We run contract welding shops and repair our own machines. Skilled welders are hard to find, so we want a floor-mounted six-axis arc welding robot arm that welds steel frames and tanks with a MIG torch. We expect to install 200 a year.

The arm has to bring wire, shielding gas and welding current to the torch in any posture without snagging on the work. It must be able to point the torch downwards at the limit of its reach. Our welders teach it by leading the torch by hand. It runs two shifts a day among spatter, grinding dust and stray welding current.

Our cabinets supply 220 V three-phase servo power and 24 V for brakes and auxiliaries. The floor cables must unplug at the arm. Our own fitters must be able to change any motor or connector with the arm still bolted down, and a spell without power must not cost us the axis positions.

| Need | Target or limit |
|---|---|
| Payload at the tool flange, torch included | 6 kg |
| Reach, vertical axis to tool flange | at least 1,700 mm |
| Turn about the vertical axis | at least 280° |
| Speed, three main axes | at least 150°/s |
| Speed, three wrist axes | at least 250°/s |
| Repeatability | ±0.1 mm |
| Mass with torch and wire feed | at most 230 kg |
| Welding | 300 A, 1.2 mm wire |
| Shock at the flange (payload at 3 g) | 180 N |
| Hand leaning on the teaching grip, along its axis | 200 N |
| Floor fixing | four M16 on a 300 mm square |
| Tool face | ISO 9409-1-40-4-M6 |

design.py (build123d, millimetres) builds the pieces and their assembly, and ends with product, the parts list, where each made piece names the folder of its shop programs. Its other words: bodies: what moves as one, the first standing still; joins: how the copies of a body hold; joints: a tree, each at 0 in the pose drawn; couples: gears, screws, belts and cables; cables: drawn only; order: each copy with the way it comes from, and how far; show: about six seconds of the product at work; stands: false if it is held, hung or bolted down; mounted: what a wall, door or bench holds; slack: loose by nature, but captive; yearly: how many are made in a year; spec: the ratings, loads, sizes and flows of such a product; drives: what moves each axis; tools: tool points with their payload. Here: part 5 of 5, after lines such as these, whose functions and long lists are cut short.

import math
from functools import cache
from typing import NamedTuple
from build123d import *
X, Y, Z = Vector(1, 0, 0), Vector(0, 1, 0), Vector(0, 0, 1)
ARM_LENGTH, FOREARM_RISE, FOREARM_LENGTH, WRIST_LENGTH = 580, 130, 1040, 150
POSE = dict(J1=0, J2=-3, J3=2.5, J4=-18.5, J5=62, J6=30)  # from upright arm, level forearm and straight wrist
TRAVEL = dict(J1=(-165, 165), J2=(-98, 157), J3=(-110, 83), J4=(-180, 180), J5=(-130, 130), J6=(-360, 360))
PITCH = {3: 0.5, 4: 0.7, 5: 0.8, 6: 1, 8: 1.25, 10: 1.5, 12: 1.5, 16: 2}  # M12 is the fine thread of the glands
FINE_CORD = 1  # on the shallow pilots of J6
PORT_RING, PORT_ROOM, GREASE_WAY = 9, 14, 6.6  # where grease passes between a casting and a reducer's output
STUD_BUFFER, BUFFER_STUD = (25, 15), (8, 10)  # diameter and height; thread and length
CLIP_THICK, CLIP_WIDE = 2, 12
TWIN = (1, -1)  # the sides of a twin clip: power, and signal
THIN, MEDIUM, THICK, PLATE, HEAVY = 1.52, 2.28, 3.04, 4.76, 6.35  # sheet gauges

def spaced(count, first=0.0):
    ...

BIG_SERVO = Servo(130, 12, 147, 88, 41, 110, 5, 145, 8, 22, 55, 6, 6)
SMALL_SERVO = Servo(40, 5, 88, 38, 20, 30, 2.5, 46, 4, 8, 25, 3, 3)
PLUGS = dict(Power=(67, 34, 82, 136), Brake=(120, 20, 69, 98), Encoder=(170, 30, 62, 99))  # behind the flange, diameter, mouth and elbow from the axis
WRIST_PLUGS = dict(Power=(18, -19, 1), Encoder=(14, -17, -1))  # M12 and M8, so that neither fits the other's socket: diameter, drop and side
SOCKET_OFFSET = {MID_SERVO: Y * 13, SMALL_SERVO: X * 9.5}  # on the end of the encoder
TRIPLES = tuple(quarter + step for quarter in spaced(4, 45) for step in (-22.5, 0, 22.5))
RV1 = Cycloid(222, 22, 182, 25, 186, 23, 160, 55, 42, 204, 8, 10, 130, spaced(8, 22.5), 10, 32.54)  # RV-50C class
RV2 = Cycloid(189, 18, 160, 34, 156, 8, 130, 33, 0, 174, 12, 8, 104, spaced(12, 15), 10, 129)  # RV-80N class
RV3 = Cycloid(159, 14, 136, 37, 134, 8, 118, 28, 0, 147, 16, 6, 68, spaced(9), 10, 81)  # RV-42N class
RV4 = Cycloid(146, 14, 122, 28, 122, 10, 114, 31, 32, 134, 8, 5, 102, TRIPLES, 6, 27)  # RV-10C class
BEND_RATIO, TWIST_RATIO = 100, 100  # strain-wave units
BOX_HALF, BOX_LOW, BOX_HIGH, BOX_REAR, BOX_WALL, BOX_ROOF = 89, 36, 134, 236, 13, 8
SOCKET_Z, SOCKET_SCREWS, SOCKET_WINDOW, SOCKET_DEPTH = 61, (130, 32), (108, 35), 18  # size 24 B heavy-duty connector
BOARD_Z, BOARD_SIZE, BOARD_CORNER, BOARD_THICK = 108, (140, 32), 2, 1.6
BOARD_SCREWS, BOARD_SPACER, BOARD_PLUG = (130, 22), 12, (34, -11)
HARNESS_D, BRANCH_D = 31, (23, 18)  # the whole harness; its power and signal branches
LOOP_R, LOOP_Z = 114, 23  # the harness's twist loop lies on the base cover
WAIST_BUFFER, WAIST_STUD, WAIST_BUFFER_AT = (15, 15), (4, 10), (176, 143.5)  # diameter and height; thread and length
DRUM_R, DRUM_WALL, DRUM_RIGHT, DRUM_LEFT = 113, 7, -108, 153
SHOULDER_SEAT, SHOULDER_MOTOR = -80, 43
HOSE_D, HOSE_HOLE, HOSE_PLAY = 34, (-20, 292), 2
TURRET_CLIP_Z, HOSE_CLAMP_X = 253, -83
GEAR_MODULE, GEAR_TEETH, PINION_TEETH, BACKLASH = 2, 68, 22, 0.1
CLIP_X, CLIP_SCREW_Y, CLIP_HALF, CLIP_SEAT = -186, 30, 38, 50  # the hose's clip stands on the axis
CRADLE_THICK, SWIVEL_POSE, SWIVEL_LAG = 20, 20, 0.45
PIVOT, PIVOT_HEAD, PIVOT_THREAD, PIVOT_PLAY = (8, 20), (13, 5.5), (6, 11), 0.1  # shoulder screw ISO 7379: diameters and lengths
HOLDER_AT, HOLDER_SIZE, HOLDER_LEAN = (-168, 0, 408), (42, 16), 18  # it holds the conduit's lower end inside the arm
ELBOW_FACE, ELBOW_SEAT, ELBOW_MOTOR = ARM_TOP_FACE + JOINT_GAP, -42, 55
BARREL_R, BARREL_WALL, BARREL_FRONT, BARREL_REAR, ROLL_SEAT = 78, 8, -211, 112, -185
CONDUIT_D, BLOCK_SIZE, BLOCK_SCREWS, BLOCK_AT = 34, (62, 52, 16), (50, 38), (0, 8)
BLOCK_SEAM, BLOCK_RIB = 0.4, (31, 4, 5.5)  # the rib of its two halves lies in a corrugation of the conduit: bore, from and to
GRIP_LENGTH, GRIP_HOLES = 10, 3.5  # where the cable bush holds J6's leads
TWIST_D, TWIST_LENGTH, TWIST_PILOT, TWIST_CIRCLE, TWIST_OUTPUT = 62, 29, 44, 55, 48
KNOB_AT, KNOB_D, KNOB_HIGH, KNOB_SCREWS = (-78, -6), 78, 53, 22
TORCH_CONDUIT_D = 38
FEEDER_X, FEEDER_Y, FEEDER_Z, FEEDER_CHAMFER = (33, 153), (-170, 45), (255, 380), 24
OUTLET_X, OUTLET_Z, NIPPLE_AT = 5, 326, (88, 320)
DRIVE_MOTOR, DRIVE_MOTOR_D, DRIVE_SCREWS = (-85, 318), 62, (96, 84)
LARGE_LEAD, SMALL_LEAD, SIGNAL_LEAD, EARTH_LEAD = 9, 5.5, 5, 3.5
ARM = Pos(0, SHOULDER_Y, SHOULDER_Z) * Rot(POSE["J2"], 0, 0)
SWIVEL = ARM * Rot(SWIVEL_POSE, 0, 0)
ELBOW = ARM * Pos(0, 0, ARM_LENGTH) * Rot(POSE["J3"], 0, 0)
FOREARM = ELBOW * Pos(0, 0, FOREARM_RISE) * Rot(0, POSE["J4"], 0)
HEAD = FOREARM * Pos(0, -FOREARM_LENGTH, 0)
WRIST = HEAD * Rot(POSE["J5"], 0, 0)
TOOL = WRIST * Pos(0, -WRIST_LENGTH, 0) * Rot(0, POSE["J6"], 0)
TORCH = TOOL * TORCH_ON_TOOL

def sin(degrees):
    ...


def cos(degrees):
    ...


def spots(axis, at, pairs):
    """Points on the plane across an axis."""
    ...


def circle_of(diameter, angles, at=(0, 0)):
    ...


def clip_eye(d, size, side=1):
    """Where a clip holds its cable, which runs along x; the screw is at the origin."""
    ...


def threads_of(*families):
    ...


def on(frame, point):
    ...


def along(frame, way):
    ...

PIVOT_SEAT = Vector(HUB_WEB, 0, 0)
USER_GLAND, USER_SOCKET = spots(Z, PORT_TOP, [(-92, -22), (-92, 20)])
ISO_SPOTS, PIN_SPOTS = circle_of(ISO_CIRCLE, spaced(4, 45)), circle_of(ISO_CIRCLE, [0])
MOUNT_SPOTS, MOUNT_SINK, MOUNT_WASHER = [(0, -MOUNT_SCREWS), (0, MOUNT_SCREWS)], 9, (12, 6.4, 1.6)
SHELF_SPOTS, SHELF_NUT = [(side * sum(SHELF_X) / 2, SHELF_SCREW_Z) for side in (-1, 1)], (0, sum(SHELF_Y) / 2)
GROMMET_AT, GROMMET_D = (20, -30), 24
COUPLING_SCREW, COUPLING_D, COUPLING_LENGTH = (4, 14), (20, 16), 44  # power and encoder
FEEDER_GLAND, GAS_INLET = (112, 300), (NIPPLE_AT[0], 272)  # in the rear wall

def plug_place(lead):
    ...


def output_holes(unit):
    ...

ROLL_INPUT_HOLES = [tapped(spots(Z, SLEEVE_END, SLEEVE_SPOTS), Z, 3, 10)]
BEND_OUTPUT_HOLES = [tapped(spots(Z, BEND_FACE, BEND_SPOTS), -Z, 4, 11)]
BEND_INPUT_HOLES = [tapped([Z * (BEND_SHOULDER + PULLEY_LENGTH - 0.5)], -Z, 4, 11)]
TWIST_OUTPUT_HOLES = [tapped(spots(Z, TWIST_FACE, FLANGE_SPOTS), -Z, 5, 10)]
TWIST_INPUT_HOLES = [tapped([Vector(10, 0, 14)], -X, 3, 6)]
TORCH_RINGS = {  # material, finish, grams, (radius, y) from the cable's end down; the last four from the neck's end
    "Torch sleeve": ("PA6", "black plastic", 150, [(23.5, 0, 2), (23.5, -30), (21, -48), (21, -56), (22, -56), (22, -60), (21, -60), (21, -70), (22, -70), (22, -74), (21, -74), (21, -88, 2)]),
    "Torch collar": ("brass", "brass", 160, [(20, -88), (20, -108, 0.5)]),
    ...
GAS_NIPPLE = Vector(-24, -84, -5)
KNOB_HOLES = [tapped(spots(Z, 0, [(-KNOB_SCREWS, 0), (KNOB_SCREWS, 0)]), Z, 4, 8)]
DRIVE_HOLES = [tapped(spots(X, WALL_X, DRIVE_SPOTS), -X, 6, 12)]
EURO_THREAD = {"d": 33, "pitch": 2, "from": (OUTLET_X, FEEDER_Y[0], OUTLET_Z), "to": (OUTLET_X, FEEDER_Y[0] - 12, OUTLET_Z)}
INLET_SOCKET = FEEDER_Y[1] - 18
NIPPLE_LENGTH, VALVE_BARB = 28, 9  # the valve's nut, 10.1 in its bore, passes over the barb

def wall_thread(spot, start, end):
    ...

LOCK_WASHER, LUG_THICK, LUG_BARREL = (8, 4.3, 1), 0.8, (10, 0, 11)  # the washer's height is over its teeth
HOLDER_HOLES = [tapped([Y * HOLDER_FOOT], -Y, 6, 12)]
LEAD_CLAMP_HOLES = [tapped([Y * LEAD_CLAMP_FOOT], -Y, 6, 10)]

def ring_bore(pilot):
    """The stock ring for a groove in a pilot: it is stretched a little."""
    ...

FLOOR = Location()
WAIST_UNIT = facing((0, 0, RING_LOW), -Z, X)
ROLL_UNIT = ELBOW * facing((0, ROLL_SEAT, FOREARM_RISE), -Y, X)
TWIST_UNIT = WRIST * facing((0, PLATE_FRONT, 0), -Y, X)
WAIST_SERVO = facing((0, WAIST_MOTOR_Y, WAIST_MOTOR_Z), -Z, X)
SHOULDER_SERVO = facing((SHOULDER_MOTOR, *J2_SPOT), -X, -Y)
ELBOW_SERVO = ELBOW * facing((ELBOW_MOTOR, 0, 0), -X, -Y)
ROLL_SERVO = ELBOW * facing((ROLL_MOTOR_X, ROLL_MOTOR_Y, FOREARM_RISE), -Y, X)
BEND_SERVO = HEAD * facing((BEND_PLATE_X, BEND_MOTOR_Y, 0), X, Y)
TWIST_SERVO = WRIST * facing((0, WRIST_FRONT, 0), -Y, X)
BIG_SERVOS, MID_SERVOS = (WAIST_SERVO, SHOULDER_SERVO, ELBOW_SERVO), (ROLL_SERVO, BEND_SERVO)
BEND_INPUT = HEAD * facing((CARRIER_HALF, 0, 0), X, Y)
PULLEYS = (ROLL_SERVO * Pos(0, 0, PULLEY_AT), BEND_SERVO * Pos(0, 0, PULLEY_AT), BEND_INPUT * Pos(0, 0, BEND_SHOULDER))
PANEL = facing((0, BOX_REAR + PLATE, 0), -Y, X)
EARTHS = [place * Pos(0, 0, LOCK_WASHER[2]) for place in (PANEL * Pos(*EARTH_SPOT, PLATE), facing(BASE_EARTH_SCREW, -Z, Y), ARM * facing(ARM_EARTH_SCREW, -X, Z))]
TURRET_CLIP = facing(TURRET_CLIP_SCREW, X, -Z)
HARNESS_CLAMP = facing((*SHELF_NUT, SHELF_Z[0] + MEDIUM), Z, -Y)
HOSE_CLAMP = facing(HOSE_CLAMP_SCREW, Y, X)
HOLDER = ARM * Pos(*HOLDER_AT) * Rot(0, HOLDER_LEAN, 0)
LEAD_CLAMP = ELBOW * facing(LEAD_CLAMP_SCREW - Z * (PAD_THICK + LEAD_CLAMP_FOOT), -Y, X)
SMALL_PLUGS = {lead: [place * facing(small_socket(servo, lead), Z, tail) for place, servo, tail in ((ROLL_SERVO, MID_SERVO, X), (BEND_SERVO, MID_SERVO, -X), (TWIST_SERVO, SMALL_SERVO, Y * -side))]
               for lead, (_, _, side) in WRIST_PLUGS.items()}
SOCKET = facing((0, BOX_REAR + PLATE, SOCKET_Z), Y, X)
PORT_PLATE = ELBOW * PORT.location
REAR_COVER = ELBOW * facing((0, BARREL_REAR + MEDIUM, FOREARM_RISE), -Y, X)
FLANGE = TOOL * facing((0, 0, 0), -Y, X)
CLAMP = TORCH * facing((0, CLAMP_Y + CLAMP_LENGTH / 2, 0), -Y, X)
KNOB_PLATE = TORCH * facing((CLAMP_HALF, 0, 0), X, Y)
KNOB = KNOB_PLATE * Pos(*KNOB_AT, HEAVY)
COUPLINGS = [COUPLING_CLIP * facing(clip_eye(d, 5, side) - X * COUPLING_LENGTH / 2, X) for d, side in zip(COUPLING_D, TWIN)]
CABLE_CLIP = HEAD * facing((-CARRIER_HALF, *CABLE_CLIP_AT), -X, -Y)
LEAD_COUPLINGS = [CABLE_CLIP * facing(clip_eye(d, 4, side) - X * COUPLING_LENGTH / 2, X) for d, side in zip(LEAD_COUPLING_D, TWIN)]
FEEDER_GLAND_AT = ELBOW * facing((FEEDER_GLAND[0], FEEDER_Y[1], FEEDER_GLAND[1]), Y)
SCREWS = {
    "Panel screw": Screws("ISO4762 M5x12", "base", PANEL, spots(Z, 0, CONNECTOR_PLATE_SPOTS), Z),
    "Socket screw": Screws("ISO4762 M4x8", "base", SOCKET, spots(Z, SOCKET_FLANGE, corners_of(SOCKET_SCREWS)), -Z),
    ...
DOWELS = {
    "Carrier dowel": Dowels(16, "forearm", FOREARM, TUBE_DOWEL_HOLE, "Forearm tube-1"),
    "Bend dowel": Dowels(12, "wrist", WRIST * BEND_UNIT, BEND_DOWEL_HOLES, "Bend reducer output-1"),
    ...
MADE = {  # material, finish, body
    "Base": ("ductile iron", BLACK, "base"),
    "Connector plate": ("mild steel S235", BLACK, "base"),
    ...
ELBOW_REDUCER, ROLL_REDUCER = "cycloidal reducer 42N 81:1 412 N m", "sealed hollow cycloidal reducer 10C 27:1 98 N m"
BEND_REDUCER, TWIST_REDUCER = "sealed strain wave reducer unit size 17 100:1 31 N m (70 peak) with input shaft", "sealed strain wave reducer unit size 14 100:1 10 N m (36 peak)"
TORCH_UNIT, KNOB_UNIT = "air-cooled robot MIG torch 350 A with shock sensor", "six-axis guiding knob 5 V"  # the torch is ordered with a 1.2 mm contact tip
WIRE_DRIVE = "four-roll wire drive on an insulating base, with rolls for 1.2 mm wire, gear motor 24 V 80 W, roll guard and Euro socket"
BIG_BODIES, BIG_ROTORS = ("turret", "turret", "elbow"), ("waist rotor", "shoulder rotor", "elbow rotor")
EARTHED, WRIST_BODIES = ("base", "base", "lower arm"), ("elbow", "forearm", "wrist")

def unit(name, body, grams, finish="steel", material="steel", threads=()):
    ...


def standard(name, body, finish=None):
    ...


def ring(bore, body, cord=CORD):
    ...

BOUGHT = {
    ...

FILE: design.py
    "Elbow reducer input": unit(ELBOW_REDUCER, "elbow rotor", 300),
    "Roll reducer case": unit(ROLL_REDUCER, "elbow", 1600),
    "Roll reducer output": unit(ROLL_REDUCER, "forearm", 2500, threads=threads_of(*output_holes(RV4))),
    "Roll reducer input": unit(ROLL_REDUCER, "roll input", 500, threads=threads_of(*ROLL_INPUT_HOLES)),
    "Bend reducer case": unit(BEND_REDUCER, "forearm", 430),
    "Bend reducer output": unit(BEND_REDUCER, "wrist", 200, threads=threads_of(*BEND_OUTPUT_HOLES)),
    "Bend reducer input": unit(BEND_REDUCER, "bend input", 70, threads=threads_of(*BEND_INPUT_HOLES)),
    "Twist reducer case": unit(TWIST_REDUCER, "wrist", 300, "blackened steel"),
    "Twist reducer output": unit(TWIST_REDUCER, "tool", 130, threads=threads_of(*TWIST_OUTPUT_HOLES)),
    "Twist reducer input": unit(TWIST_REDUCER, "twist rotor", 70, threads=threads_of(*TWIST_INPUT_HOLES)),
    "Motor O-ring": ring(BIG_SERVO.pilot, BIG_BODIES),
    "Pipe O-ring": ring(ring_bore(RV1.bore), "base"),
    "Waist O-ring": ring(ring_bore(RV1.pilot_d), "turret"),
    "Shoulder O-ring": ring(ring_bore(RV2.pilot_d), "turret"),
    "Elbow O-ring": ring(ring_bore(RV3.pilot_d), "elbow"),
    "Roll O-ring": ring(ring_bore(RV4.pilot_d), "elbow"),
    "Port O-ring": ring(PORT_RING, ("base", "lower arm", "lower arm")),
    "Small motor O-ring": ring(SMALL_SERVO.pilot, "wrist", FINE_CORD),
    "Twist O-ring": ring(TWIST_PILOT, "wrist", FINE_CORD),
    "Waist bearing inner": unit("ball bearing 6810-2RS 50 x 65 x 7", "waist gear", 20),
    "Waist bearing outer": unit("ball bearing 6810-2RS 50 x 65 x 7", "turret", 32),
    "Waist seal": unit("rotary lip seal 40 x 52 x 7 NBR", "turret", 10, "black rubber", "rubber NBR"),
    "Side bearing inner": unit("ball bearing 6805-2RS 25 x 37 x 7", "wrist", 9),
    "Side bearing outer": unit("ball bearing 6805-2RS 25 x 37 x 7", "forearm", 13),
    "Roll belt": unit("timing belt HTD 370-5M-9", "elbow", 14, "black rubber", "rubber CR"),
    "Bend belt": unit("timing belt HTD 490-5M-9", "forearm", 18, "black rubber", "rubber CR"),
    "Buffer": unit("urethane buffer block 46 x 32 x 14, bonded on a steel plate with an ear", ("turret",) * 2, 68, "#cdb92e plastic", "TPU"),
    "Stop bush": unit("urethane buffer bush 32 x 16 x 22 with steel sleeve", "elbow", 40, "#cdb92e plastic", "TPU"),
    "Waist buffer": unit("urethane buffer 15 x 15 on a steel plate with stud M4 x 10", ("base",) * 2, 6, "#cdb92e plastic", "TPU",
                         [{"male": True, "d": WAIST_STUD[0], "pitch": PITCH[WAIST_STUD[0]], "from": (0, 0, 0), "to": (0, 0, -WAIST_STUD[1])}]),

    "Stud buffer": unit("urethane buffer 25 x 15 on a steel plate with stud M8 x 10", "lower arm", 20, "#cdb92e plastic", "TPU",
                        [{"male": True, "d": BUFFER_STUD[0], "pitch": PITCH[BUFFER_STUD[0]], "from": (0, 0, 0), "to": (0, 0, -BUFFER_STUD[1])}]),
    "Pivot screw": unit("shoulder screw ISO 7379 8 x 20, M6", "lower arm", 14, "blackened steel",
                        threads=[{"male": True, "d": PIVOT_THREAD[0], "pitch": PITCH[PIVOT_THREAD[0]], "from": (0, 0, 0), "to": (0, 0, -PIVOT_THREAD[1])}]),
    "Conduit holder": unit("hinged conduit holder 34 with rib, on a pillar with an M6 insert", "lower arm", 20, "black plastic", "PA6", threads_of(*HOLDER_HOLES)),
    "Lead clamp": unit("ratchet cable clamp with rubber liner for 11 to 14 mm, on a pillar with an M6 insert", "elbow", 8, "black plastic", "PA6", threads_of(*LEAD_CLAMP_HOLES)),
    "Hose clip": unit("steel clip with two ears and rubber liner, for 34 mm hose", "hose swivel", 30, "zinc steel"),
    "Hose bush": unit("split rubber bush 44 / 36", "turret", 10, "black rubber", "rubber EPDM"),
    "Port bush": unit("split rubber cable bush 33 / 29", "elbow", 2, "black rubber", "rubber EPDM"),
    "Coupling clip": unit("twin clip for 20 and 16 mm", "elbow", 7, "white plastic", "PA6"),
    "Cable clip": unit("twin clip for 14 and 10 mm", "forearm", 4, "white plastic", "PA6"),
    "Wrist power coupling": unit("in-line power plug and socket, 20 mm shell, 12 poles and screen, keyed, 400 V 8 A", "elbow", 40, "nickel", "zinc"),
    "Wrist encoder coupling": unit("in-line signal plug and socket, 16 mm shell, 12 poles and screen, keyed, 30 V 1.5 A", "elbow", 28, "nickel", "zinc"),
    "Lead power coupling": unit("in-line power plug and socket, 14 mm shell, 6 poles and screen, keyed, 400 V 5 A", "forearm", 22, "nickel", "zinc"),
    "Lead encoder coupling": unit("in-line signal plug and socket, 10 mm shell, 6 poles and screen, keyed, 30 V 1.5 A", "forearm", 12, "nickel", "zinc"),
    "User socket": unit("circular square-flange socket and plug, 4 poles, keyed, 60 V 8 A", "elbow", 35, "black plastic", "aluminium"),
    "Mount washer": standard("ISO7089 M6", ("tool",) * len(ISO_SPOTS)),
    "Arm washer": standard("ISO7089 M6", ("tool",) * len(MOUNT_SPOTS)),
    "Coupling nut": standard("ISO7040 M5", "elbow"),
    "Cleat": unit("cable cleat 24 x 13 x 10", "wrist", 4, "black plastic", "PA6"),
    "Grommet": unit("split grommet 24 / 15", "elbow", 4, "black rubber", "rubber EPDM"),
    "Blanking plug": unit("blanking plug 14", ("forearm",) * 4, 1, "black rubber", "rubber EPDM"),
    "Cable bush": unit("split strain-relief bush 20 for two cables, 5.5 and 5", "wrist", 6, "black rubber", "rubber EPDM"),
    "Gland": standard("GLAND M12", ("elbow",) * 2, "nickel"),
    "Gland nut": standard("ISO4035 M12x1.5", "elbow"),
    "Valve nut": standard("ISO4035 M12", "elbow"),
    "Inlet nut": standard("ISO4035 M12", "elbow"),
    "Feeder nut": standard("ISO7040 M5", ("elbow",) * 4),
    **{name: standard(f"ISO2338 {row.d}x{row.length}", (row.body,) * len(row.holes.mouths)) for name, row in DOWELS.items()},
    "Knob base": unit(KNOB_UNIT, "tool", 380, "chrome", threads=threads_of(*KNOB_HOLES)),
    "Knob cap": unit(KNOB_UNIT, "tool", 60, "black plastic", "ABS"),
    **{name: unit(TORCH_UNIT, "tool", grams, finish, material) for name, (material, finish, grams, _) in TORCH_RINGS.items()},
    "Torch nipple": unit(TORCH_UNIT, "tool", 1, "brass", "brass"),
    "Torch sensor": unit(TORCH_UNIT, "tool", 320, "nickel", "aluminium"),
    "Upper band": unit(TORCH_UNIT, "tool", 8, "stainless steel"),
    "Lower band": unit(TORCH_UNIT, "tool", 8, "stainless steel"),
    "Torch block": unit(TORCH_UNIT, "tool", 140, "brass", "brass"),
    "Torch neck": unit(TORCH_UNIT, "tool", 150, "black plastic", "copper"),
    "Torch connector": unit("Euro torch connector with strain relief", "elbow", 320, "black plastic", "brass", [{"male": False, **EURO_THREAD}]),
    "Wire drive": unit(WIRE_DRIVE, "elbow", 2900, "aluminium", "aluminium", [*threads_of(*DRIVE_HOLES), {"male": True, **EURO_THREAD}]),
    "Roll guard": unit(WIRE_DRIVE, "elbow", 55, "clear", "PC"),
    "Guard latch": unit(WIRE_DRIVE, "elbow", 2, "black plastic", "PA6"),
    "Gas valve": unit("gas solenoid valve 24 V 5 W, normally shut, push-in inlet 8, hose nipple", "elbow", 150, "nickel", "brass", [wall_thread(NIPPLE_AT, FEEDER_Y[0] + THIN, FEEDER_Y[0] - 10)]),
    "Gas inlet": unit("bulkhead hose nipple M12 with push-in socket 8", "elbow", 30, "nickel", "brass", [wall_thread(GAS_INLET, FEEDER_Y[1], INLET_SOCKET)]),
    "Gas hose": unit("polyurethane gas hose 8 x 5", "elbow", 9, "blue plastic", "TPU"),
    **{name: standard(row.standard, (row.body,) * len(row.seats), row.finish) for name, row in SCREWS.items()},
}
PIECES = {**{name: ({"folder": name.lower().replace(" ", "_"), "material": material, "finish": finish}, body) for name, (material, finish, body) in MADE.items()}, **BOUGHT}
BODY_OF = {f"{name}-{k + 1}": body for name, (_, bodies) in PIECES.items() for k, body in enumerate([bodies] if isinstance(bodies, str) else bodies)}


def copies(*names):
    """All copies of these pieces; a name with a number, or a group, stands for itself."""
    return [copy for name in names for copy in ([copy for copy in BODY_OF if copy.rsplit("-", 1)[0] == name] if name in PIECES else [name])]


def put(names, frame=FLOOR, way=None, travel=0):
    step = {"put": copies(*names.split(", "))}
    return {**step, "from": tuple(along(frame, way)), "travel": travel} if way else step


def slid(names, frame, *moves):
    """It comes in by several straight moves, given from its place outward."""
    return {**put(names), "path": [tuple(along(frame, move)) for move in moves]}


def tighten(name, travel=80):
    return put(name, SCREWS[name].frame, -SCREWS[name].way, travel)


def pin(name):
    return put(name, DOWELS[name].frame, -DOWELS[name].holes.way, 30)


def earth(number, screw_name):
    return [put(f"Lock washer-{number}", EARTHS[number - 1], Z, 30), put(f"Earth lug-{number}", EARTHS[number - 1], Z, 30), tighten(screw_name)]


def laid(name, how):
    return {**put(name), "in_place": how}


def group(name, frame, way, travel, *steps):
    return [{"group": name, "steps": list(steps)}, put("@" + name, frame, way, travel)]


def servo(size, number, *way_in):
    return put(", ".join(f"{size} {part}-{number}" for part in ("stator", "rotor", "brake", "encoder")), *way_in)


def large_servo(number, gear, gear_screw):
    frame = BIG_SERVOS[number - 1]
    return [servo("Large", number), put(f"Motor O-ring-{number}", frame, Z, 70), put(gear, frame, Z, 70), tighten(gear_screw)]


def large_plugs(number):
    return put(", ".join(f"{lead} plug-{number}" for lead in PLUGS), BIG_SERVOS[number - 1], -Y, 12)


def small_plugs(number, frame, travel):
    return put(f"Small power plug-{number}, Small encoder plug-{number}", frame, -Z, travel)


def pulley(number, name, end_screw, *first):
    frame = PULLEYS[number - 1]
    return [put(name, frame, Z, 50), *first, put(f"Pulley washer-{number}", frame, Z, 40), tighten(end_screw)]


# The looms come tested, with plugs at the motors' end and bare crimp contacts at the other. They are drawn in from the motors' end, and the contacts
# then latch into the couplings and into the socket's modules, from which a tool frees them again. Covers go on with a bead of sealant
ORDER = [
    put("Base"), put("Waist buffer-1", FLOOR, X, 30), put("Waist buffer-2", FLOOR, -X, 30), tighten("Waist drain plug"), put("Port O-ring-1", FLOOR, Z, 70),
    *group("turret", FLOOR, Z, 150,
           put("Turret"), put("Waist seal", FLOOR, -Z, 110),
           *group("waist reducer", FLOOR, -Z, 120,
                  put("Waist reducer case, Waist reducer output, Waist reducer input"), put("Waist O-ring", FLOOR, Z, 50),
                  put("Waist gear", FLOOR, Z, 30), tighten("Waist gear screw"), put("Waist bearing inner, Waist bearing outer", FLOOR, Z, 30)),
           tighten("Waist case screw"), put("Stop pin", FLOOR, -Z, 50)),
    tighten("Waist output screw", 150),
    *group("waist pipe", FLOOR, -Z, 250, put("Waist pipe"), put("Pipe O-ring", FLOOR, Z, 130), put("Pipe bush-1", FLOOR, -Z, 30)), tighten("Waist pipe screw", 130),
    put("Pipe bush-2", FLOOR, Z, 60), *earth(2, "Base earth screw"), tighten("Waist grease plug"),
    *group("waist motor", FLOOR, Z, 420, *large_servo(1, "Waist pinion", "Pinion set screw")), tighten("Waist motor screw", 200), large_plugs(1),
    *group("shoulder reducer", FLOOR, -X, 150, put("Shoulder reducer case, Shoulder reducer output"), put("Shoulder O-ring", FLOOR, X, 50)), tighten("Shoulder case screw", 120),
    *group("shoulder motor", FLOOR, X, 250, *large_servo(2, "Shoulder reducer input", "Shoulder gear screw")), tighten("Shoulder motor screw", 220), large_plugs(2),
    tighten("Shoulder grease plug"), tighten("Shoulder vent plug", 40), put("Warning plate-1", FLOOR, X, 20),
    put("Hose bush", FLOOR, -X, 80), put("Saddle plate", FLOOR, -X, 30), tighten("Saddle screw"),
    put("Buffer-1", FLOOR, -Y, 60), tighten("Front buffer screw"), put("Buffer-2", FLOOR, Z, 60), tighten("Rear buffer screw"),
    *group("lower arm", FLOOR, -X, 130,
           put("Lower arm"), put("Port O-ring-2, Port O-ring-3", ARM, X, 60), put("Stud buffer", ARM, Y, 40), tighten("Inlet plug"), *earth(3, "Arm earth screw")),
    tighten("Shoulder output screw", 130),
    *group("elbow", ELBOW, X, 80,
           put("Elbow housing"),
           *group("elbow reducer", ELBOW, -X, 130, put("Elbow reducer case, Elbow reducer output"), put("Elbow O-ring", ELBOW, X, 50)), tighten("Elbow case screw", 110),
           *group("roll reducer", ELBOW, -Y, 120,
                  put("Roll reducer case, Roll reducer output, Roll reducer input"), put("Roll O-ring", ELBOW, Y, 80),
                  put("Roll pulley", ELBOW, Y, 30), tighten("Roll pulley screw"), put("Forearm pipe", ELBOW, -Y, 130), tighten("Forearm pipe screw")),
           tighten("Roll case screw"), tighten("Elbow grease plug"), tighten("Elbow vent plug")),
    tighten("Elbow output screw", 160), put("Stop bush", ELBOW, -X, 80), tighten("Elbow stop screw", 120),
    *group("elbow motor", ELBOW, X, 150, *large_servo(3, "Elbow reducer input", "Elbow gear screw")), tighten("Elbow motor screw", 220), large_plugs(3),
    *group("roll motor", ELBOW, X, 180,  # its outer screws stay slack until the belt is taut, and are torqued with the inner ones
           put("Roll bracket"), put("Nut plate", ROLL_SERVO, Z, 30), servo("Medium", 1, ROLL_SERVO, -Z, 50),
           put("Roll motor screw-1, Roll motor screw-4", ROLL_SERVO, -Z, 130), put("Motor pulley-1", ROLL_SERVO, Z, 50)),
    tighten("Bracket screw"), laid("Roll belt", "wound"), put("Pulley washer-1", ELBOW, X, 60), tighten("Roll shaft screw"),
    tighten("Tension screw"), slid("Roll motor screw-2, Roll motor screw-3", ELBOW, Y * 137, X * 80), small_plugs(1, ROLL_SERVO, 12),
    put("Motor box", ELBOW, X, 180), tighten("Upper box screw", 40), tighten("Lower box screw", 40), put("Warning plate-2", ELBOW, X, 20),
    *group("forearm", FOREARM, -Y, 40,  # it is built and tried on the bench, and goes on and comes off as one unit
           put("Forearm tube"), pin("Carrier dowel"), put("Wrist carrier", HEAD, -Y, 40), tighten("Carrier screw", 360), put("Blanking plug", HEAD, -Y, 180),
           *group("bend motor", HEAD, X, 140, servo("Medium", 2), put("Bend plate", BEND_SERVO, Z, 50), tighten("Bend motor screw", 130), *pulley(2, "Motor pulley-2", "Bend shaft screw")),
           tighten("Bend plate screw"), small_plugs(2, BEND_SERVO, 30),
           put("Wrist body", HEAD, -Y, 170),
           *group("bend reducer", HEAD, X, 70, put("Bend reducer case, Bend reducer output, Bend reducer input"), pin("Bend dowel")),
           tighten("Bend case screw"), tighten("Bend output screw", 120), *pulley(3, "Bend pulley", "Bend input screw", laid("Bend belt", "wound")),
           put("Trunnion", HEAD, -X, 50), tighten("Trunnion screw"), put("Side bearing inner, Side bearing outer", HEAD, -X, 40), put("Bearing cap", HEAD, -X, 40), tighten("Bearing cap screw"),
           pin("Wrist dowel"),
           *group("twist drive", WRIST, -Y, 150,  # its leads go ahead of it through the trunnion, and are coupled under the right cover
                  servo("Small", 1), put("Small motor O-ring", TWIST_SERVO, Z, 40), put("Twist reducer input", TWIST_SERVO, Z, 40), tighten("Twist set screw"),
                  put("Wrist plate", TWIST_SERVO, Z, 50), tighten("Twist motor screw", 130), put("Twist O-ring", TWIST_SERVO, Z, 40),
                  put("Twist reducer case, Twist reducer output", TWIST_SERVO, Z, 40), tighten("Twist case screw"), put("Cleat", WRIST, X, 30), tighten("Cleat screw"), small_plugs(3, TWIST_SERVO, 30)),
           tighten("Wrist plate screw"), put("Cable bush", HEAD, -X, 50),
           *group("lead couplings", HEAD, -X, 40, put("Cable clip"), put("Lead power coupling, Lead encoder coupling", CABLE_CLIP, X, 60)), tighten("Cable clip screw"),
           put("Side cover-1", HEAD, X, 50), tighten("Left cover screw"), put("Side cover-2", HEAD, -X, 50), tighten("Right cover screw"), put("Name plate", HEAD, -X, 20),
           put("Tool flange", FLANGE, Z, 30), tighten("Flange screw"), pin("Dowel")),
    *[{"put": copies("Roll output screw")[3 * k:3 * k + 3], "path": [tuple(along(FOREARM, move)) for move in ((0, -60, 0), (200 * cos(angle), 0, 200 * sin(angle)))]}
      for k, angle in enumerate(TRIPLES[1::3])],
    put("Port plate", PORT_PLATE, Z, 60), tighten("Port plate screw"), put("Port bush", PORT_PLATE, Z, 30),
    put("Gland-1, User socket", ELBOW, Z, 70), tighten("User socket screw"),
    # The looms are drawn in here, and clamped from the elbow down
    slid("Lead clamp", ELBOW, Z * -20, Y * 150), tighten("Lead clamp screw"),
    slid("Conduit block-1", PORT_PLATE, Z * 10, X * 60), slid("Conduit block-2", PORT_PLATE, Z * 10, X * -60), tighten("Conduit block screw"),
    slid("Conduit holder", ARM, (-3, -8, 0), Z * -HOLDER_AT[2], X * -90), tighten("Holder screw"),
    put("Hose cradle", FLOOR, -X, 100), put("Pivot screw", FLOOR, -X, 110), put("Hose clip", FLOOR, -X, 60), tighten("Clip screw", 110),
    put("Hose clamp", HOSE_CLAMP, Z, 240), tighten("Hose clamp screw"), put("Turret clip", TURRET_CLIP, Z, 200), tighten("Turret clip screw"),
    *group("panel", FLOOR, Y, 80,
           put("Connector plate"), put("Harness socket", SOCKET, Z, 40), tighten("Socket screw"), *earth(1, "Earth screw"),
           *group("harness bracket", FLOOR, -Y, 40, put("Harness bracket"), put("Clinch nut", FLOOR, -Z, 20)), tighten("Harness bracket screw"),
           put("Harness clamp", FLOOR, Z, 50), tighten("Harness clamp screw")),
    tighten("Panel screw"), put("Base cover", FLOOR, -Z, 30), tighten("Base cover screw"),
    *group("hatch", FLOOR, Y, 80, put("Battery hatch"), put("Standoff", PANEL, -Z, 30), put("Battery board", PANEL, Z, 30), tighten("Board screw")), tighten("Hatch screw"),
    *group("rear cover", ELBOW, Y, 50,
           put("Rear cover"), put("Coupling clip", REAR_COVER, Z, 30), tighten("Coupling screw"), put("Coupling nut", REAR_COVER, -Z, 30),
           put("Wrist power coupling, Wrist encoder coupling", REAR_COVER, X, 120)),
    tighten("Rear cover screw"), put("Grommet", ELBOW, Y, 30),
    *group("torch holder", FLANGE, Z, 40,
           put("Torch arm"), pin("Mount dowel"), pin("Clamp dowel"), put("Torch mount", FLANGE, -Z, 30), put("Arm washer", FLANGE, -Z, 30), tighten("Torch arm screw"),
           put("Clamp base", CLAMP, Y, 30), tighten("Clamp base screw"), pin("Key pin")),
    put("Mount washer", FLANGE, Z, 80), tighten("Torch mount screw"),
    put(", ".join(name for name, (piece, _) in BOUGHT.items() if piece["bought"] == TORCH_UNIT), CLAMP, Y, 80), put("Clamp cap", CLAMP, Y, 50), tighten("Clamp screw"),
    *group("knob", KNOB_PLATE, Z, 60, put("Knob plate"), put("Knob base, Knob cap", KNOB_PLATE, Z, 30), tighten("Knob screw")), tighten("Knob plate screw"),
    put("Feeder stand", ELBOW, Z, 60), tighten("Stand screw"),
    *group("feeder", ELBOW, Z, 60,
           put("Feeder case"), put("Gas valve", ELBOW, Y, 50), put("Valve nut", ELBOW, -Y, 50), put("Gland-2", ELBOW, Y, 30), put("Gland nut", ELBOW, -Y, 30),
           put("Gas inlet", ELBOW, Y, 40), put("Inlet nut", ELBOW, -Y, 30),
           put("Feeder wall", ELBOW, -X, 30), tighten("Feeder wall screw"), put("Wire drive, Roll guard, Guard latch", ELBOW, -X, 130), tighten("Wire drive screw", 140), laid("Gas hose", "threaded")),
    tighten("Feeder case screw", 150), put("Feeder nut", ELBOW, -Z, 20),
    put("Feeder hood", ELBOW, X, 140), tighten("Hood screw"), put("Torch connector", ELBOW, -Y, 40),
]


def route(*stretches):
    """A cable way: each stretch is a body, its frame, and points in that frame."""
    return [(body, on(frame, point)) for body, frame, *points in stretches for point in points]


def headings(points):
    legs = [(b - a).normalized() for (_, a), (_, b) in zip(points, points[1:])]
    return [(before + after).normalized() for before, after in zip([legs[0], *legs], [*legs, legs[-1]])]


def strand(points, radius, angle, across=X):
    """One cable's place in the bundle that follows a way."""
    laid_out = []
    for (body, point), ahead in zip(points, headings(points)):
        across = (across - ahead * ahead.dot(across)).normalized()
        laid_out.append((body, point + (across * cos(angle) + ahead.cross(across) * sin(angle)) * radius))
    return laid_out


def into_plug(number, lead):
    _, d, mouth, elbow = PLUGS[lead]
    return route((BIG_BODIES[number - 1], BIG_SERVOS[number - 1] * plug_place(lead), (-d - 16, 0, mouth - elbow), (-d, 0, mouth - elbow)))


def cable(d, points, finish="black rubber"):
    return {"d": d, "finish": finish, "through": [[body, tuple(point), tuple(ahead)] for (body, point), ahead in zip(points, headings(points))]}


PINS = BOX_REAR + PLATE - SOCKET_DEPTH
BRANCHES = [route(("base", HARNESS_CLAMP, *[clip_eye(d, 4, side) + X * x for x in (SHELF_NUT[1] - PINS, -CLIP_WIDE / 2, CLIP_WIDE / 2, CLIP_WIDE + 4)])) for d, side in zip(BRANCH_D, TWIN)]
# A metre of harness lies loose between the connector plate's clamp and the turret's clip, so J1 twists it by 170 degrees a metre. The loop also lets the plate come out by 150 mm
TWIST_LOOP = route(("base", FLOOR, (22, 126, 62), (65, 93, 54), (103, 48, 40), (114, -10, 28), *spots(Z, LOOP_Z, circle_of(2 * LOOP_R, range(-35, -200, -32))), (-90, 59, LOOP_Z), (-56, 66, LOOP_Z)))
UP_THE_WAIST = TWIST_LOOP + route(("base", FLOOR, (-29, 47, LOOP_Z), (-14, 24, 32), (-4, 7, 53), (0, 0, 80), (0, 0, 104), (0, 0, 150)), ("turret", FLOOR, (0, 0, 222), (0, 0, 246), (0, 0, TURRET_CLIP_Z + 8)))
# The shoulder hose is a soft wrap on loose leads. It is clamped on the turret, on J2's axis and in the conduit holder, and only flexes.
# The clip on the axis swivels, so that the lengths on its two sides share the bend: R 55 at the ends of the travel, six diameters of the thickest lead
SHOULDER_HOSE = route(("turret", FLOOR, *[(x, *HOSE_HOLE) for x in (HOSE_CLAMP_X + 8, HOSE_CLAMP_X - 8, DRUM_RIGHT - 4)], (-150, -22, 296), (-184, -36, 312), (-202, -62, 343), (-201, -98, 384)),
                      ("hose swivel", SWIVEL, (-190, 3, -50), (CLIP_X, 0, -14), (CLIP_X, 0, 14)))
UP_THE_ARM = route(("lower arm", ARM, (-180, -18, 55), (-176, -26, 110), (-175, -14, 170), (-175, 10, 225), (-175, 23, 280), (-176, 15, 335), (-175, 3, 380))) + route(("lower arm", HOLDER, Z * -10))
ELBOW_CONDUIT = route(("lower arm", HOLDER, Z * -10, Z * 10), ("lower arm", ARM, (-156, 0, 444), (-140, 0, 477), (-125, 0, 511), (-126, 0, 548), (-143, 0, 581)),
                      ("elbow", ELBOW, (-160, 0, 33), (-162, 0, 70), (-146, 0, 103)), ("elbow", PORT_PLATE, *[(*BLOCK_AT, PLATE + z) for z in (BLOCK_SIZE[2], BLOCK_RIB[2], 0)]))
TO_THE_ARM = route(("turret", FLOOR, (-10, -4, 283), (-36, -13, 293))) + SHOULDER_HOSE
TO_THE_ELBOW = TO_THE_ARM + UP_THE_ARM + ELBOW_CONDUIT[1:] + route(("elbow", PORT_PLATE, (*BLOCK_AT, -14)))
OUT_OF_THE_GROMMET = route(("elbow", ELBOW, (-45, 22, 128), (5, 66, 102)), ("elbow", REAR_COVER, (*GROMMET_AT, 12), (*GROMMET_AT, -14)), ("elbow", ELBOW, (28, 158, 66), (48, 146, -20)))
# A loop on each side of the wrist couplings lets the rear cover come off by 150 mm with them. Both are too short to reach the roll belt,
# and the lead clamp keeps J4's twist out of them
TO_THE_COUPLINGS = route(("elbow", ELBOW, (-66, -8, 152), (-50, -22, 152), (-43, -40, 145), (-42, -48, 128), (-43, -40, 111), (-46, -18, 104), (-49, 15, 108)))
FROM_THE_COUPLINGS = route(("elbow", ELBOW, (45, 52, 153), (26, 37, 158), (0, 32, 158), (-22, 33, 158), (-38, 40, 159), (-44, 55, 161), (-37, 70, 165), (-22, 76, 170), (-6, 70, 174), (0, 54, 176), (0, 30, 175)),
                           ("elbow", LEAD_CLAMP, Z * -8, Z * 8))
THROUGH_THE_FOREARM = FROM_THE_COUPLINGS + route(("elbow", ELBOW, (0, -30, 165), (0, -54, 148), (0, -76, 134), (0, -96, FOREARM_RISE)), ("forearm", FOREARM, (0, -220, 0), (0, -480, -14), (0, -740, 0)),
                                                 ("forearm", HEAD, (0, 256, 0), (-7, 239, 0), (-26, 233, 0), (-52, 233, 0)))
IN_LINE_PLUG = [(-30, -222, 270), (-27, -231, 295)]  # in the torch's control lead
INNER_LAY, WAIST_LAY, ARM_LAY, WRIST_LAY = 5.3, 12.5, 10.5, 4.2  # the three large leads lie in the middle of the bundle, the thin ones round them
POWER_LAY, SIGNAL_LAY = 8.6, 6.5  # the same in the two branches
POWER_PLACES, SIGNAL_PLACES = {0: 330, 30: 90, 60: 60, 120: 210}, dict(zip((90, 150, 180, 210, 240, 270, 300, 330), spaced(8, 45)))  # a thin lead's angle in the bundle, and in its branch
EARTH_CORE, JACKETS = "green and yellow plastic", ("#e8761e plastic", "#2f9e4f plastic")  # the wrist's power leads are orange, its encoder leads green


def large_lead(angle):
    """A large lead's way from the harness socket to the turret."""
    return strand(BRANCHES[0] + UP_THE_WAIST, INNER_LAY, angle)


def thin_lead(angle):
    """A thin lead's way from the harness socket to the turret."""
    branch = strand(BRANCHES[0], POWER_LAY, POWER_PLACES[angle]) if angle in POWER_PLACES else strand(BRANCHES[1], SIGNAL_LAY, SIGNAL_PLACES[angle])
    return branch + strand(UP_THE_WAIST, WAIST_LAY, angle)


def up_the_robot(angle, way=TO_THE_ELBOW):
    return thin_lead(angle) + strand(UP_THE_WAIST + way, ARM_LAY, angle)[len(UP_THE_WAIST):]


def into_small_plug(number, lead):
    d, drop, _ = WRIST_PLUGS[lead]
    return route((WRIST_BODIES[number - 1], SMALL_PLUGS[lead][number - 1], (-d - 6, 0, drop), (-d, 0, drop)))


def jumper(kind):
    """J6's lead across J5: once round under the right cover, through the grip in the trunnion, and to the motor's plug."""
    side, radius = TWIN[kind], (31, 25)[kind]
    front, rear = spots(X, -72, circle_of(2 * radius, spaced(8, 90)[:5])), spots(X, -82, circle_of(2 * radius, spaced(8, -90)[:5], (145, 0)))
    plug = into_small_plug(3, list(WRIST_PLUGS)[kind])
    x = side * SOCKET_OFFSET[SMALL_SERVO].X
    return route(("forearm", LEAD_COUPLINGS[kind], (0, 0, COUPLING_LENGTH), (0, 0, COUPLING_LENGTH + 10)),
                 ("forearm", HEAD, (-71, 45, radius - 5), *front, (-78, 60, -radius), *rear, (-82, 95, radius - 3), (-82, 42, 8 + 4 * side), (-77, 13, 1 + 3 * side)),
                 ("wrist", WRIST, *[(x, 0, side * GRIP_HOLES) for x in (-58, -50, -42)], (-31, 2, 5 * side), (-22, 10, 16 * side), (-17, 22, 30 * side), ((x - 14) / 2, 38, 35 * side), (0.8 * x - 2, 51, 29 * side))) + plug[1:]


def wrist_cables(kind, d, angles):
    """Those of J5 and J6, for power (0) or for the encoders (1): to the coupling in the elbow, on to the wrist, and J6's jumper."""
    side, coupling, lead_coupling = TWIN[kind], COUPLINGS[kind], LEAD_COUPLINGS[kind]
    z = on(ELBOW.inverse(), coupling.position).Z
    near = route(("elbow", ELBOW, (-50, 50, (z + 112) / 2), (-49, 76, z - 6), (-39, 94, z)), ("elbow", coupling, (0, 0, -6), (0, 0, 0)))
    far = route(("elbow", coupling, (0, 0, COUPLING_LENGTH), (0, 0, COUPLING_LENGTH + 4)), ("elbow", ELBOW, (44, 94, z), (51, 74, z)))
    lays = [(90 * turn_of, 90 - 90 * side + 45 * turn_of) for turn_of in (1, -1)]
    bend, twist = (strand(far, 3, own, Z) + strand(THROUGH_THE_FOREARM, WRIST_LAY, shared, Z) for own, shared in lays)
    ways = [*[up_the_robot(angle) + strand(TO_THE_COUPLINGS, WRIST_LAY, shared, -Z) + strand(near, 3, own, Z) for angle, (own, shared) in zip(angles, lays)],
            bend + route(("forearm", HEAD, (-70, 229, 10 * side))) + into_small_plug(2, list(WRIST_PLUGS)[kind]),
            twist + route(("forearm", HEAD, (-68, 229, 16 * side), (-75, 210, 28 * side), (-73, 184, 24 * side)), ("forearm", lead_coupling, (0, 0, -8), (0, 0, 0))),
            jumper(kind)]
    return [cable(d, way, JACKETS[kind]) for way in ways]


def into_lug(number):
    return route((EARTHED[number - 1], EARTHS[number - 1], Vector(LUG_BARREL) + Z * 12, LUG_BARREL))


# Supply, all from the cabinet's drivers and contactor through the harness socket, each rail fused there; the stop button is on the cabinet and cuts them:
#   220 V three-phase to each motor: J1 to J3 10.5 A (27 A peak) on 1.5 mm2 and 40 A pins; J4 and J5 1.6 A (5 A), J6 1.1 A (3.3 A) on 0.5 mm2 and 10 A pins
#   24 V to the brakes, in the motors' power cables: J1 to J3 0.9 A, J4 to J6 0.3 A
#   5 V to the encoders, 0.15 A each, with their serial pairs, in screened cables of their own; 3.6 V from the battery board keeps their counts
#   24 V 4 A to the wire drive and the gas valve; 5 V to the guiding knob and the shock sensor's stop input, along the torch cable
#   Protective earth: a core to each motor, and so to its link; 2.5 mm2 to lugs on the connector plate and on bare metal of the base and the lower arm
#   The welding lead (350 A), the wire and the gas come from outside to the back of the feeder, and go on together in the torch cable
# The forearm's leads and J6's jumpers are torsion cable for 360 degrees a metre, plugged at both ends; J4 and J5 twist their free lengths by 230 at most
CABLES = [
    cable(LARGE_LEAD, large_lead(150) + route(("turret", FLOOR, (-16, 8, 296), (-48, 11, 304), (-78, 28, 294), (-83, 70, 282), (-82, 160, 278), (-70, 205, 280))) + into_plug(1, "Power")),
    cable(SIGNAL_LEAD, thin_lead(150) + route(("turret", FLOOR, (-26, 13, 300), (-68, 19, 328), (-82, 70, 365), (-80, 150, 380), (-62, 180, 386))) + into_plug(1, "Encoder")),
    cable(LARGE_LEAD, large_lead(270) + route(("turret", FLOOR, (8, -18, 296), (30, -46, 320), (58, -74, 346))) + into_plug(2, "Power")),
    cable(SIGNAL_LEAD, thin_lead(330) + route(("turret", FLOOR, (20, -16, 288), (42, -48, 302), (85, -78, 318), (145, -84, 355))) + into_plug(2, "Encoder")),
    cable(LARGE_LEAD, large_lead(30) + TO_THE_ELBOW + strand(OUT_OF_THE_GROMMET, 2.6, 80) + route(("elbow", ELBOW, (70, 98, -102))) + into_plug(3, "Power")),
    cable(SIGNAL_LEAD, up_the_robot(270) + strand(OUT_OF_THE_GROMMET, 4.6, 260) + route(("elbow", ELBOW, (105, 115, -75), (175, 80, -95))) + into_plug(3, "Encoder")),
    *[cable(4, into_plug(number, "Brake")[::-1] + route((body, frame, (-34, -112, -92), (-44, -128, -62), (-34, -126, -52))))
      for number, (body, frame) in enumerate(zip(BIG_BODIES, BIG_SERVOS), 1)],
    cable(SMALL_LEAD, up_the_robot(120) + route(("elbow", ELBOW, (-40, 14, 146), (30, 31, 146))) + into_small_plug(1, "Power"), JACKETS[0]),
    cable(SIGNAL_LEAD, up_the_robot(90) + route(("elbow", ELBOW, (-40, 14, 134), (30, 31, 119))) + into_small_plug(1, "Encoder"), JACKETS[1]),
    *wrist_cables(0, SMALL_LEAD, (0, 30)),
    *wrist_cables(1, SIGNAL_LEAD, (180, 210)),
    *[cable(SIGNAL_LEAD, up_the_robot(angle) + route(("elbow", ELBOW, port - Z * 20, port - Z * 8))) for angle, port in ((240, USER_GLAND), (300, USER_SOCKET))],
    cable(5, route(("elbow", ELBOW, USER_SOCKET + Z * 38, USER_SOCKET + Z * 50, (-66, 72, 256), (30, 108, 272)), ("elbow", FEEDER_GLAND_AT, (0, 0, 46), (0, 0, 22)))),
    cable(4, route(("elbow", FEEDER_GLAND_AT, (0, 0, -8), (0, 0, -30)), ("elbow", ELBOW, (108, -25, 314), (108, DRIVE_MOTOR[0] + DRIVE_MOTOR_D / 2, DRIVE_MOTOR[1])))),
    cable(3, route(("elbow", FEEDER_GLAND_AT, (0, 0, -8), (0, 0, -30)), ("elbow", ELBOW, (108, -50, 280), (104, -90, 274), (99, -121, 292), (98, -136, 314)))),
    cable(5, route(("elbow", ELBOW, USER_GLAND + Z * 22, USER_GLAND + Z * 36, (-78, -90, 236), (-45, -150, 238), (-32, -195, 250), *IN_LINE_PLUG, (-17, -232, 314)))),
    cable(20, route(("elbow", ELBOW, *IN_LINE_PLUG))),  # its in-line plug
    cable(4, route(("base", FLOOR, (44, PINS, 72), (44, 204, 74), (30, 180, 92), (-25, 176, 104), (-40, 190, 112), (-20, 200, 114), (15, 192, 104)),  # slack, so that the hatch comes out
                   ("base", PANEL * Pos(0, BOARD_Z, BOARD_SPACER + BOARD_THICK), (*BOARD_PLUG, 22), (*BOARD_PLUG, 6)))),
    cable(EARTH_LEAD, route(("base", FLOOR, (-30, PINS, SOCKET_Z), (-32, 208, SOCKET_Z), (-45, 200, SOCKET_Z))) + into_lug(1), EARTH_CORE),
    cable(EARTH_LEAD, route(("base", FLOOR, (-42, PINS, SOCKET_Z + 8), (-44, 170, 68), (-52, 125, 66), (-95, 80, 64), (-116, 20, 62), (-98, -18, 60), (-62, -8, 60), (-49, 38, 60))) + into_lug(2), EARTH_CORE),
    cable(EARTH_LEAD, up_the_robot(60, TO_THE_ARM + UP_THE_ARM[:2]) + route(("lower arm", ARM, (-170, -8, 136), (-166, 18, 132), (-164, 26, 100), (-165, 10, 58))) + into_lug(3), EARTH_CORE),  # out by the wrap's seam
    cable(HOSE_D, SHOULDER_HOSE + UP_THE_ARM, "black rubber"),
    cable(CONDUIT_D, ELBOW_CONDUIT, "black plastic"),
    cable(TORCH_CONDUIT_D, route(("elbow", ELBOW, (OUTLET_X, FEEDER_Y[0] - 93, OUTLET_Z), (6, -305, 326), (12, -352, 315), (28, -398, 278), (55, -431, 219), (85, -463, 155), (105, -510, 100)),
                                 ("forearm", ELBOW, (115, -588, 75), (122, -689, 80), (128, -814, 106), (132, -922, 130), (134, -1014, 143), (128, -1085, 146)),
                                 ("tool", ELBOW, (100, -1132, 130)), ("tool", TORCH, (0, 22, 0), (0, 0, 0))), "black plastic"),
    cable(7, route(("elbow", ELBOW, (NIPPLE_AT[0], FEEDER_Y[0] - NIPPLE_LENGTH, NIPPLE_AT[1]), (86, -212, 321), (70, -226, 324), (48, -218, 326), (29, -210, 326)))),
    cable(8, route(("tool", TORCH, GAS_NIPPLE - X * 7, (-40, -87, -5), (-55, -100, -5), (-68, -125, -5), (-69, -155, -5), (-58, -183, -5), (-40, -195, -5), (-26, -196, -5))), "#ece6d2 plastic"),
    cable(14, route(("tool", TORCH, (42, -210, 12), (38, -224, 18), (30, -242, 24), (26, -264, 22), (24, -280, 12)))),
    cable(4, route(("tool", KNOB, (0, -KNOB_D / 2, 8), (4, -KNOB_D / 2 - 10, 4), (12, -KNOB_D / 2 - 9, -12)), ("tool", TORCH, (8, -60, -36), (4, -56, -21)))),
]


def hinge(name, holder, moves, frame, axis, point=(0, 0, 0)):
    joint = {"name": name, "type": "hinge", "on": holder, "moves": moves, "at": tuple(on(frame, point)), "axis": tuple(along(frame, axis))}
    return {**joint, "range": [end - POSE[name] for end in TRAVEL[name]]} if name in TRAVEL else joint


def reducer(follows, drive, ratio, name):
    return {"follows": follows, "drive": drive, "ratio": ratio, "between": [f"{name} reducer input-1", f"{name} reducer output-1"], "unit": True}


def drive(joint, size, number, rated, peak, speed):
    return {"joint": joint, "by": [f"{size} stator-{number}", f"{size} rotor-{number}"], "rated": rated, "peak": peak, "speed": speed, "brake": True}


def move(seconds, **axes):
    return {"move": {**axes, "hose swivel": -SWIVEL_LAG * axes["J2"]}, "seconds": seconds}


product = {
    "name": "Six-axis arc welding robot",
    "yearly": 200,
    "pieces": {name: piece for name, (piece, _) in PIECES.items()},
    "bodies": {body: [copy for copy in BODY_OF if BODY_OF[copy] == body] for body in dict.fromkeys(BODY_OF.values())},

    "joins": [
        *[[copy, "Battery hatch-1", "press"] for copy in copies("Standoff")],
        *[[copy, row.host, "press"] for name, row in DOWELS.items() for copy in copies(name)],
        *[[copy, "Waist pipe-1", "press"] for copy in copies("Pipe bush")],
        *[[copy, "Coupling clip-1", "clamp"] for copy in copies("Wrist power coupling", "Wrist encoder coupling")],
        *[[copy, "Cable clip-1", "clamp"] for copy in copies("Lead power coupling", "Lead encoder coupling")],
        *[[copy, "Wrist carrier-1", "press"] for copy in copies("Blanking plug")],
        ["Stop pin-1", "Turret-1", "press"], ["Clinch nut-1", "Harness bracket-1", "press"],
        ["Waist bearing inner-1", "Waist gear-1", "press"], ["Waist seal-1", "Turret-1", "press"], ["Side bearing inner-1", "Trunnion-1", "press"],
        ["Cable bush-1", "Trunnion-1", "press"], ["Port bush-1", "Port plate-1", "press"], ["Grommet-1", "Rear cover-1", "snap"], ["Name plate-1", "Side cover-2", "glue"], ["Warning plate-1", "Turret-1", "glue"], ["Warning plate-2", "Motor box-1", "glue"],
        ["Torch jacket-1", "Clamp base-1", "clamp"], ["Torch jacket-1", "Clamp cap-1", "clamp"], ["Hose bush-1", "Turret-1", "press"], ["Guard latch-1", "Wire drive-1", "press"],
        ["Gas hose-1", "Gas valve-1", "press"], ["Gas hose-1", "Gas inlet-1", "press"],  # held by the collets of push-in sockets
    ],
    "joints": [
        hinge("J1", "base", "turret", WAIST_UNIT, -Z),
        hinge("J2", "turret", "lower arm", ARM, X, (SHOULDER_SEAT, 0, 0)),
        hinge("J3", "lower arm", "elbow", ELBOW, X, (ELBOW_SEAT, 0, 0)),
        hinge("J4", "elbow", "forearm", FOREARM, Y, (0, ROLL_SEAT, 0)),
        hinge("J5", "forearm", "wrist", HEAD, X),
        hinge("J6", "wrist", "tool", TWIST_UNIT, -Z),
        hinge("waist gear", "turret", "waist gear", WAIST_UNIT, -Z),
        hinge("waist rotor", "turret", "waist rotor", WAIST_SERVO, -Z),
        hinge("shoulder rotor", "turret", "shoulder rotor", SHOULDER_SERVO, -Z),
        hinge("elbow rotor", "elbow", "elbow rotor", ELBOW_SERVO, -Z),
        hinge("roll input", "elbow", "roll input", ROLL_UNIT, -Z),
        hinge("roll rotor", "elbow", "roll rotor", ROLL_SERVO, -Z),
        hinge("bend input", "forearm", "bend input", BEND_INPUT, Z),
        hinge("bend rotor", "forearm", "bend rotor", BEND_SERVO, Z),
        hinge("twist rotor", "wrist", "twist rotor", TWIST_SERVO, -Z),
        {**hinge("hose swivel", "lower arm", "hose swivel", ARM, X, PIVOT_SEAT - X * PIVOT[1] / 2),
         "slack": True, "range": sorted(SWIVEL_LAG * (POSE["J2"] - end) for end in TRAVEL["J2"])},  # free on its pivot: the hose turns it, and no further than this
    ],
    "couples": [
        reducer("waist gear", "J1", RV1.ratio, "Waist"),
        {"follows": "waist rotor", "drive": "waist gear", "ratio": -GEAR_TEETH / PINION_TEETH, "between": ["Waist pinion-1", "Waist gear-1"]},
        reducer("shoulder rotor", "J2", RV2.ratio, "Shoulder"),
        reducer("elbow rotor", "J3", -RV3.ratio, "Elbow"),
        reducer("roll input", "J4", -RV4.ratio, "Roll"),
        {"follows": "roll rotor", "drive": "roll input", "between": ["Motor pulley-1", "Roll pulley-1"], "belt": "Roll belt-1"},
        reducer("bend input", "J5", -BEND_RATIO, "Bend"),
        {"follows": "bend rotor", "drive": "bend input", "between": ["Motor pulley-2", "Bend pulley-1"], "belt": "Bend belt-1"},
        reducer("twist rotor", "J6", -TWIST_RATIO, "Twist"),
    ],
    # J4 is rated by its motor (0.64 N m x 54 x 0.8), the others by their reducers, which bear less than their motors give
    # Above 140 degrees a second J2 has its motor's 2.4 kW: 630 N m at full speed, against 620 of weight at full reach
    "drives": [drive("J1", "Large", 1, 490, 1225, 175), drive("J2", "Large", 2, 784, 1960, 175), drive("J3", "Large", 3, 412, 1029, 185),
               drive("J4", "Medium", 1, 27, 80, 330), drive("J5", "Medium", 2, 31, 70, 300), drive("J6", "Small", 1, 10, 36, 300)],
    "tools": [{"on": "Tool flange-1", "at": tuple(TOOL.position), "payload_kg": 6}],  # the torch is part of the rated 6 kg; here it is carried on top of them
    "cables": CABLES,
    "order": ORDER,
    "show": [
        move(1, J1=-20, J2=18, J3=-8, J4=18.5, J5=-5, J6=-30),
        {"move": {"J1": 20, "J6": 10}, "seconds": 2, "steady": True},
        move(0.8, J1=-20, J2=-15, J3=-10, J4=60, J5=-30, J6=90),
        move(1.4, J1=148, J2=20, J3=5, J4=-30, J5=-15, J6=-60),
        move(1.3, J1=0, J2=0, J3=0, J4=0, J5=0, J6=0),
    ],
    "spec": {"grams": 185000,
             "mates": [["Tool flange-1", "PCD 40"], ["Base-1", "holes 300"]],
             "flows": [{"of": "argon", "bar": 3, "bore": 3, "in": tuple(on(ELBOW, (GAS_INLET[0], FEEDER_Y[1] + NIPPLE_LENGTH - 2, GAS_INLET[1]))),
                        "out": tuple(on(ELBOW, (NIPPLE_AT[0], FEEDER_Y[0] - NIPPLE_LENGTH + 2, NIPPLE_AT[1])))}],
             "loads": [{"on": "Knob cap-1", "newtons": 200, "way": tuple(along(KNOB, Z))}, {"on": "Tool flange-1", "newtons": 180, "way": (0, 0, -1)}]},  # a hand; the payload at 3 g
    "stands": False,
    "mounted": ["Base-1"],
}
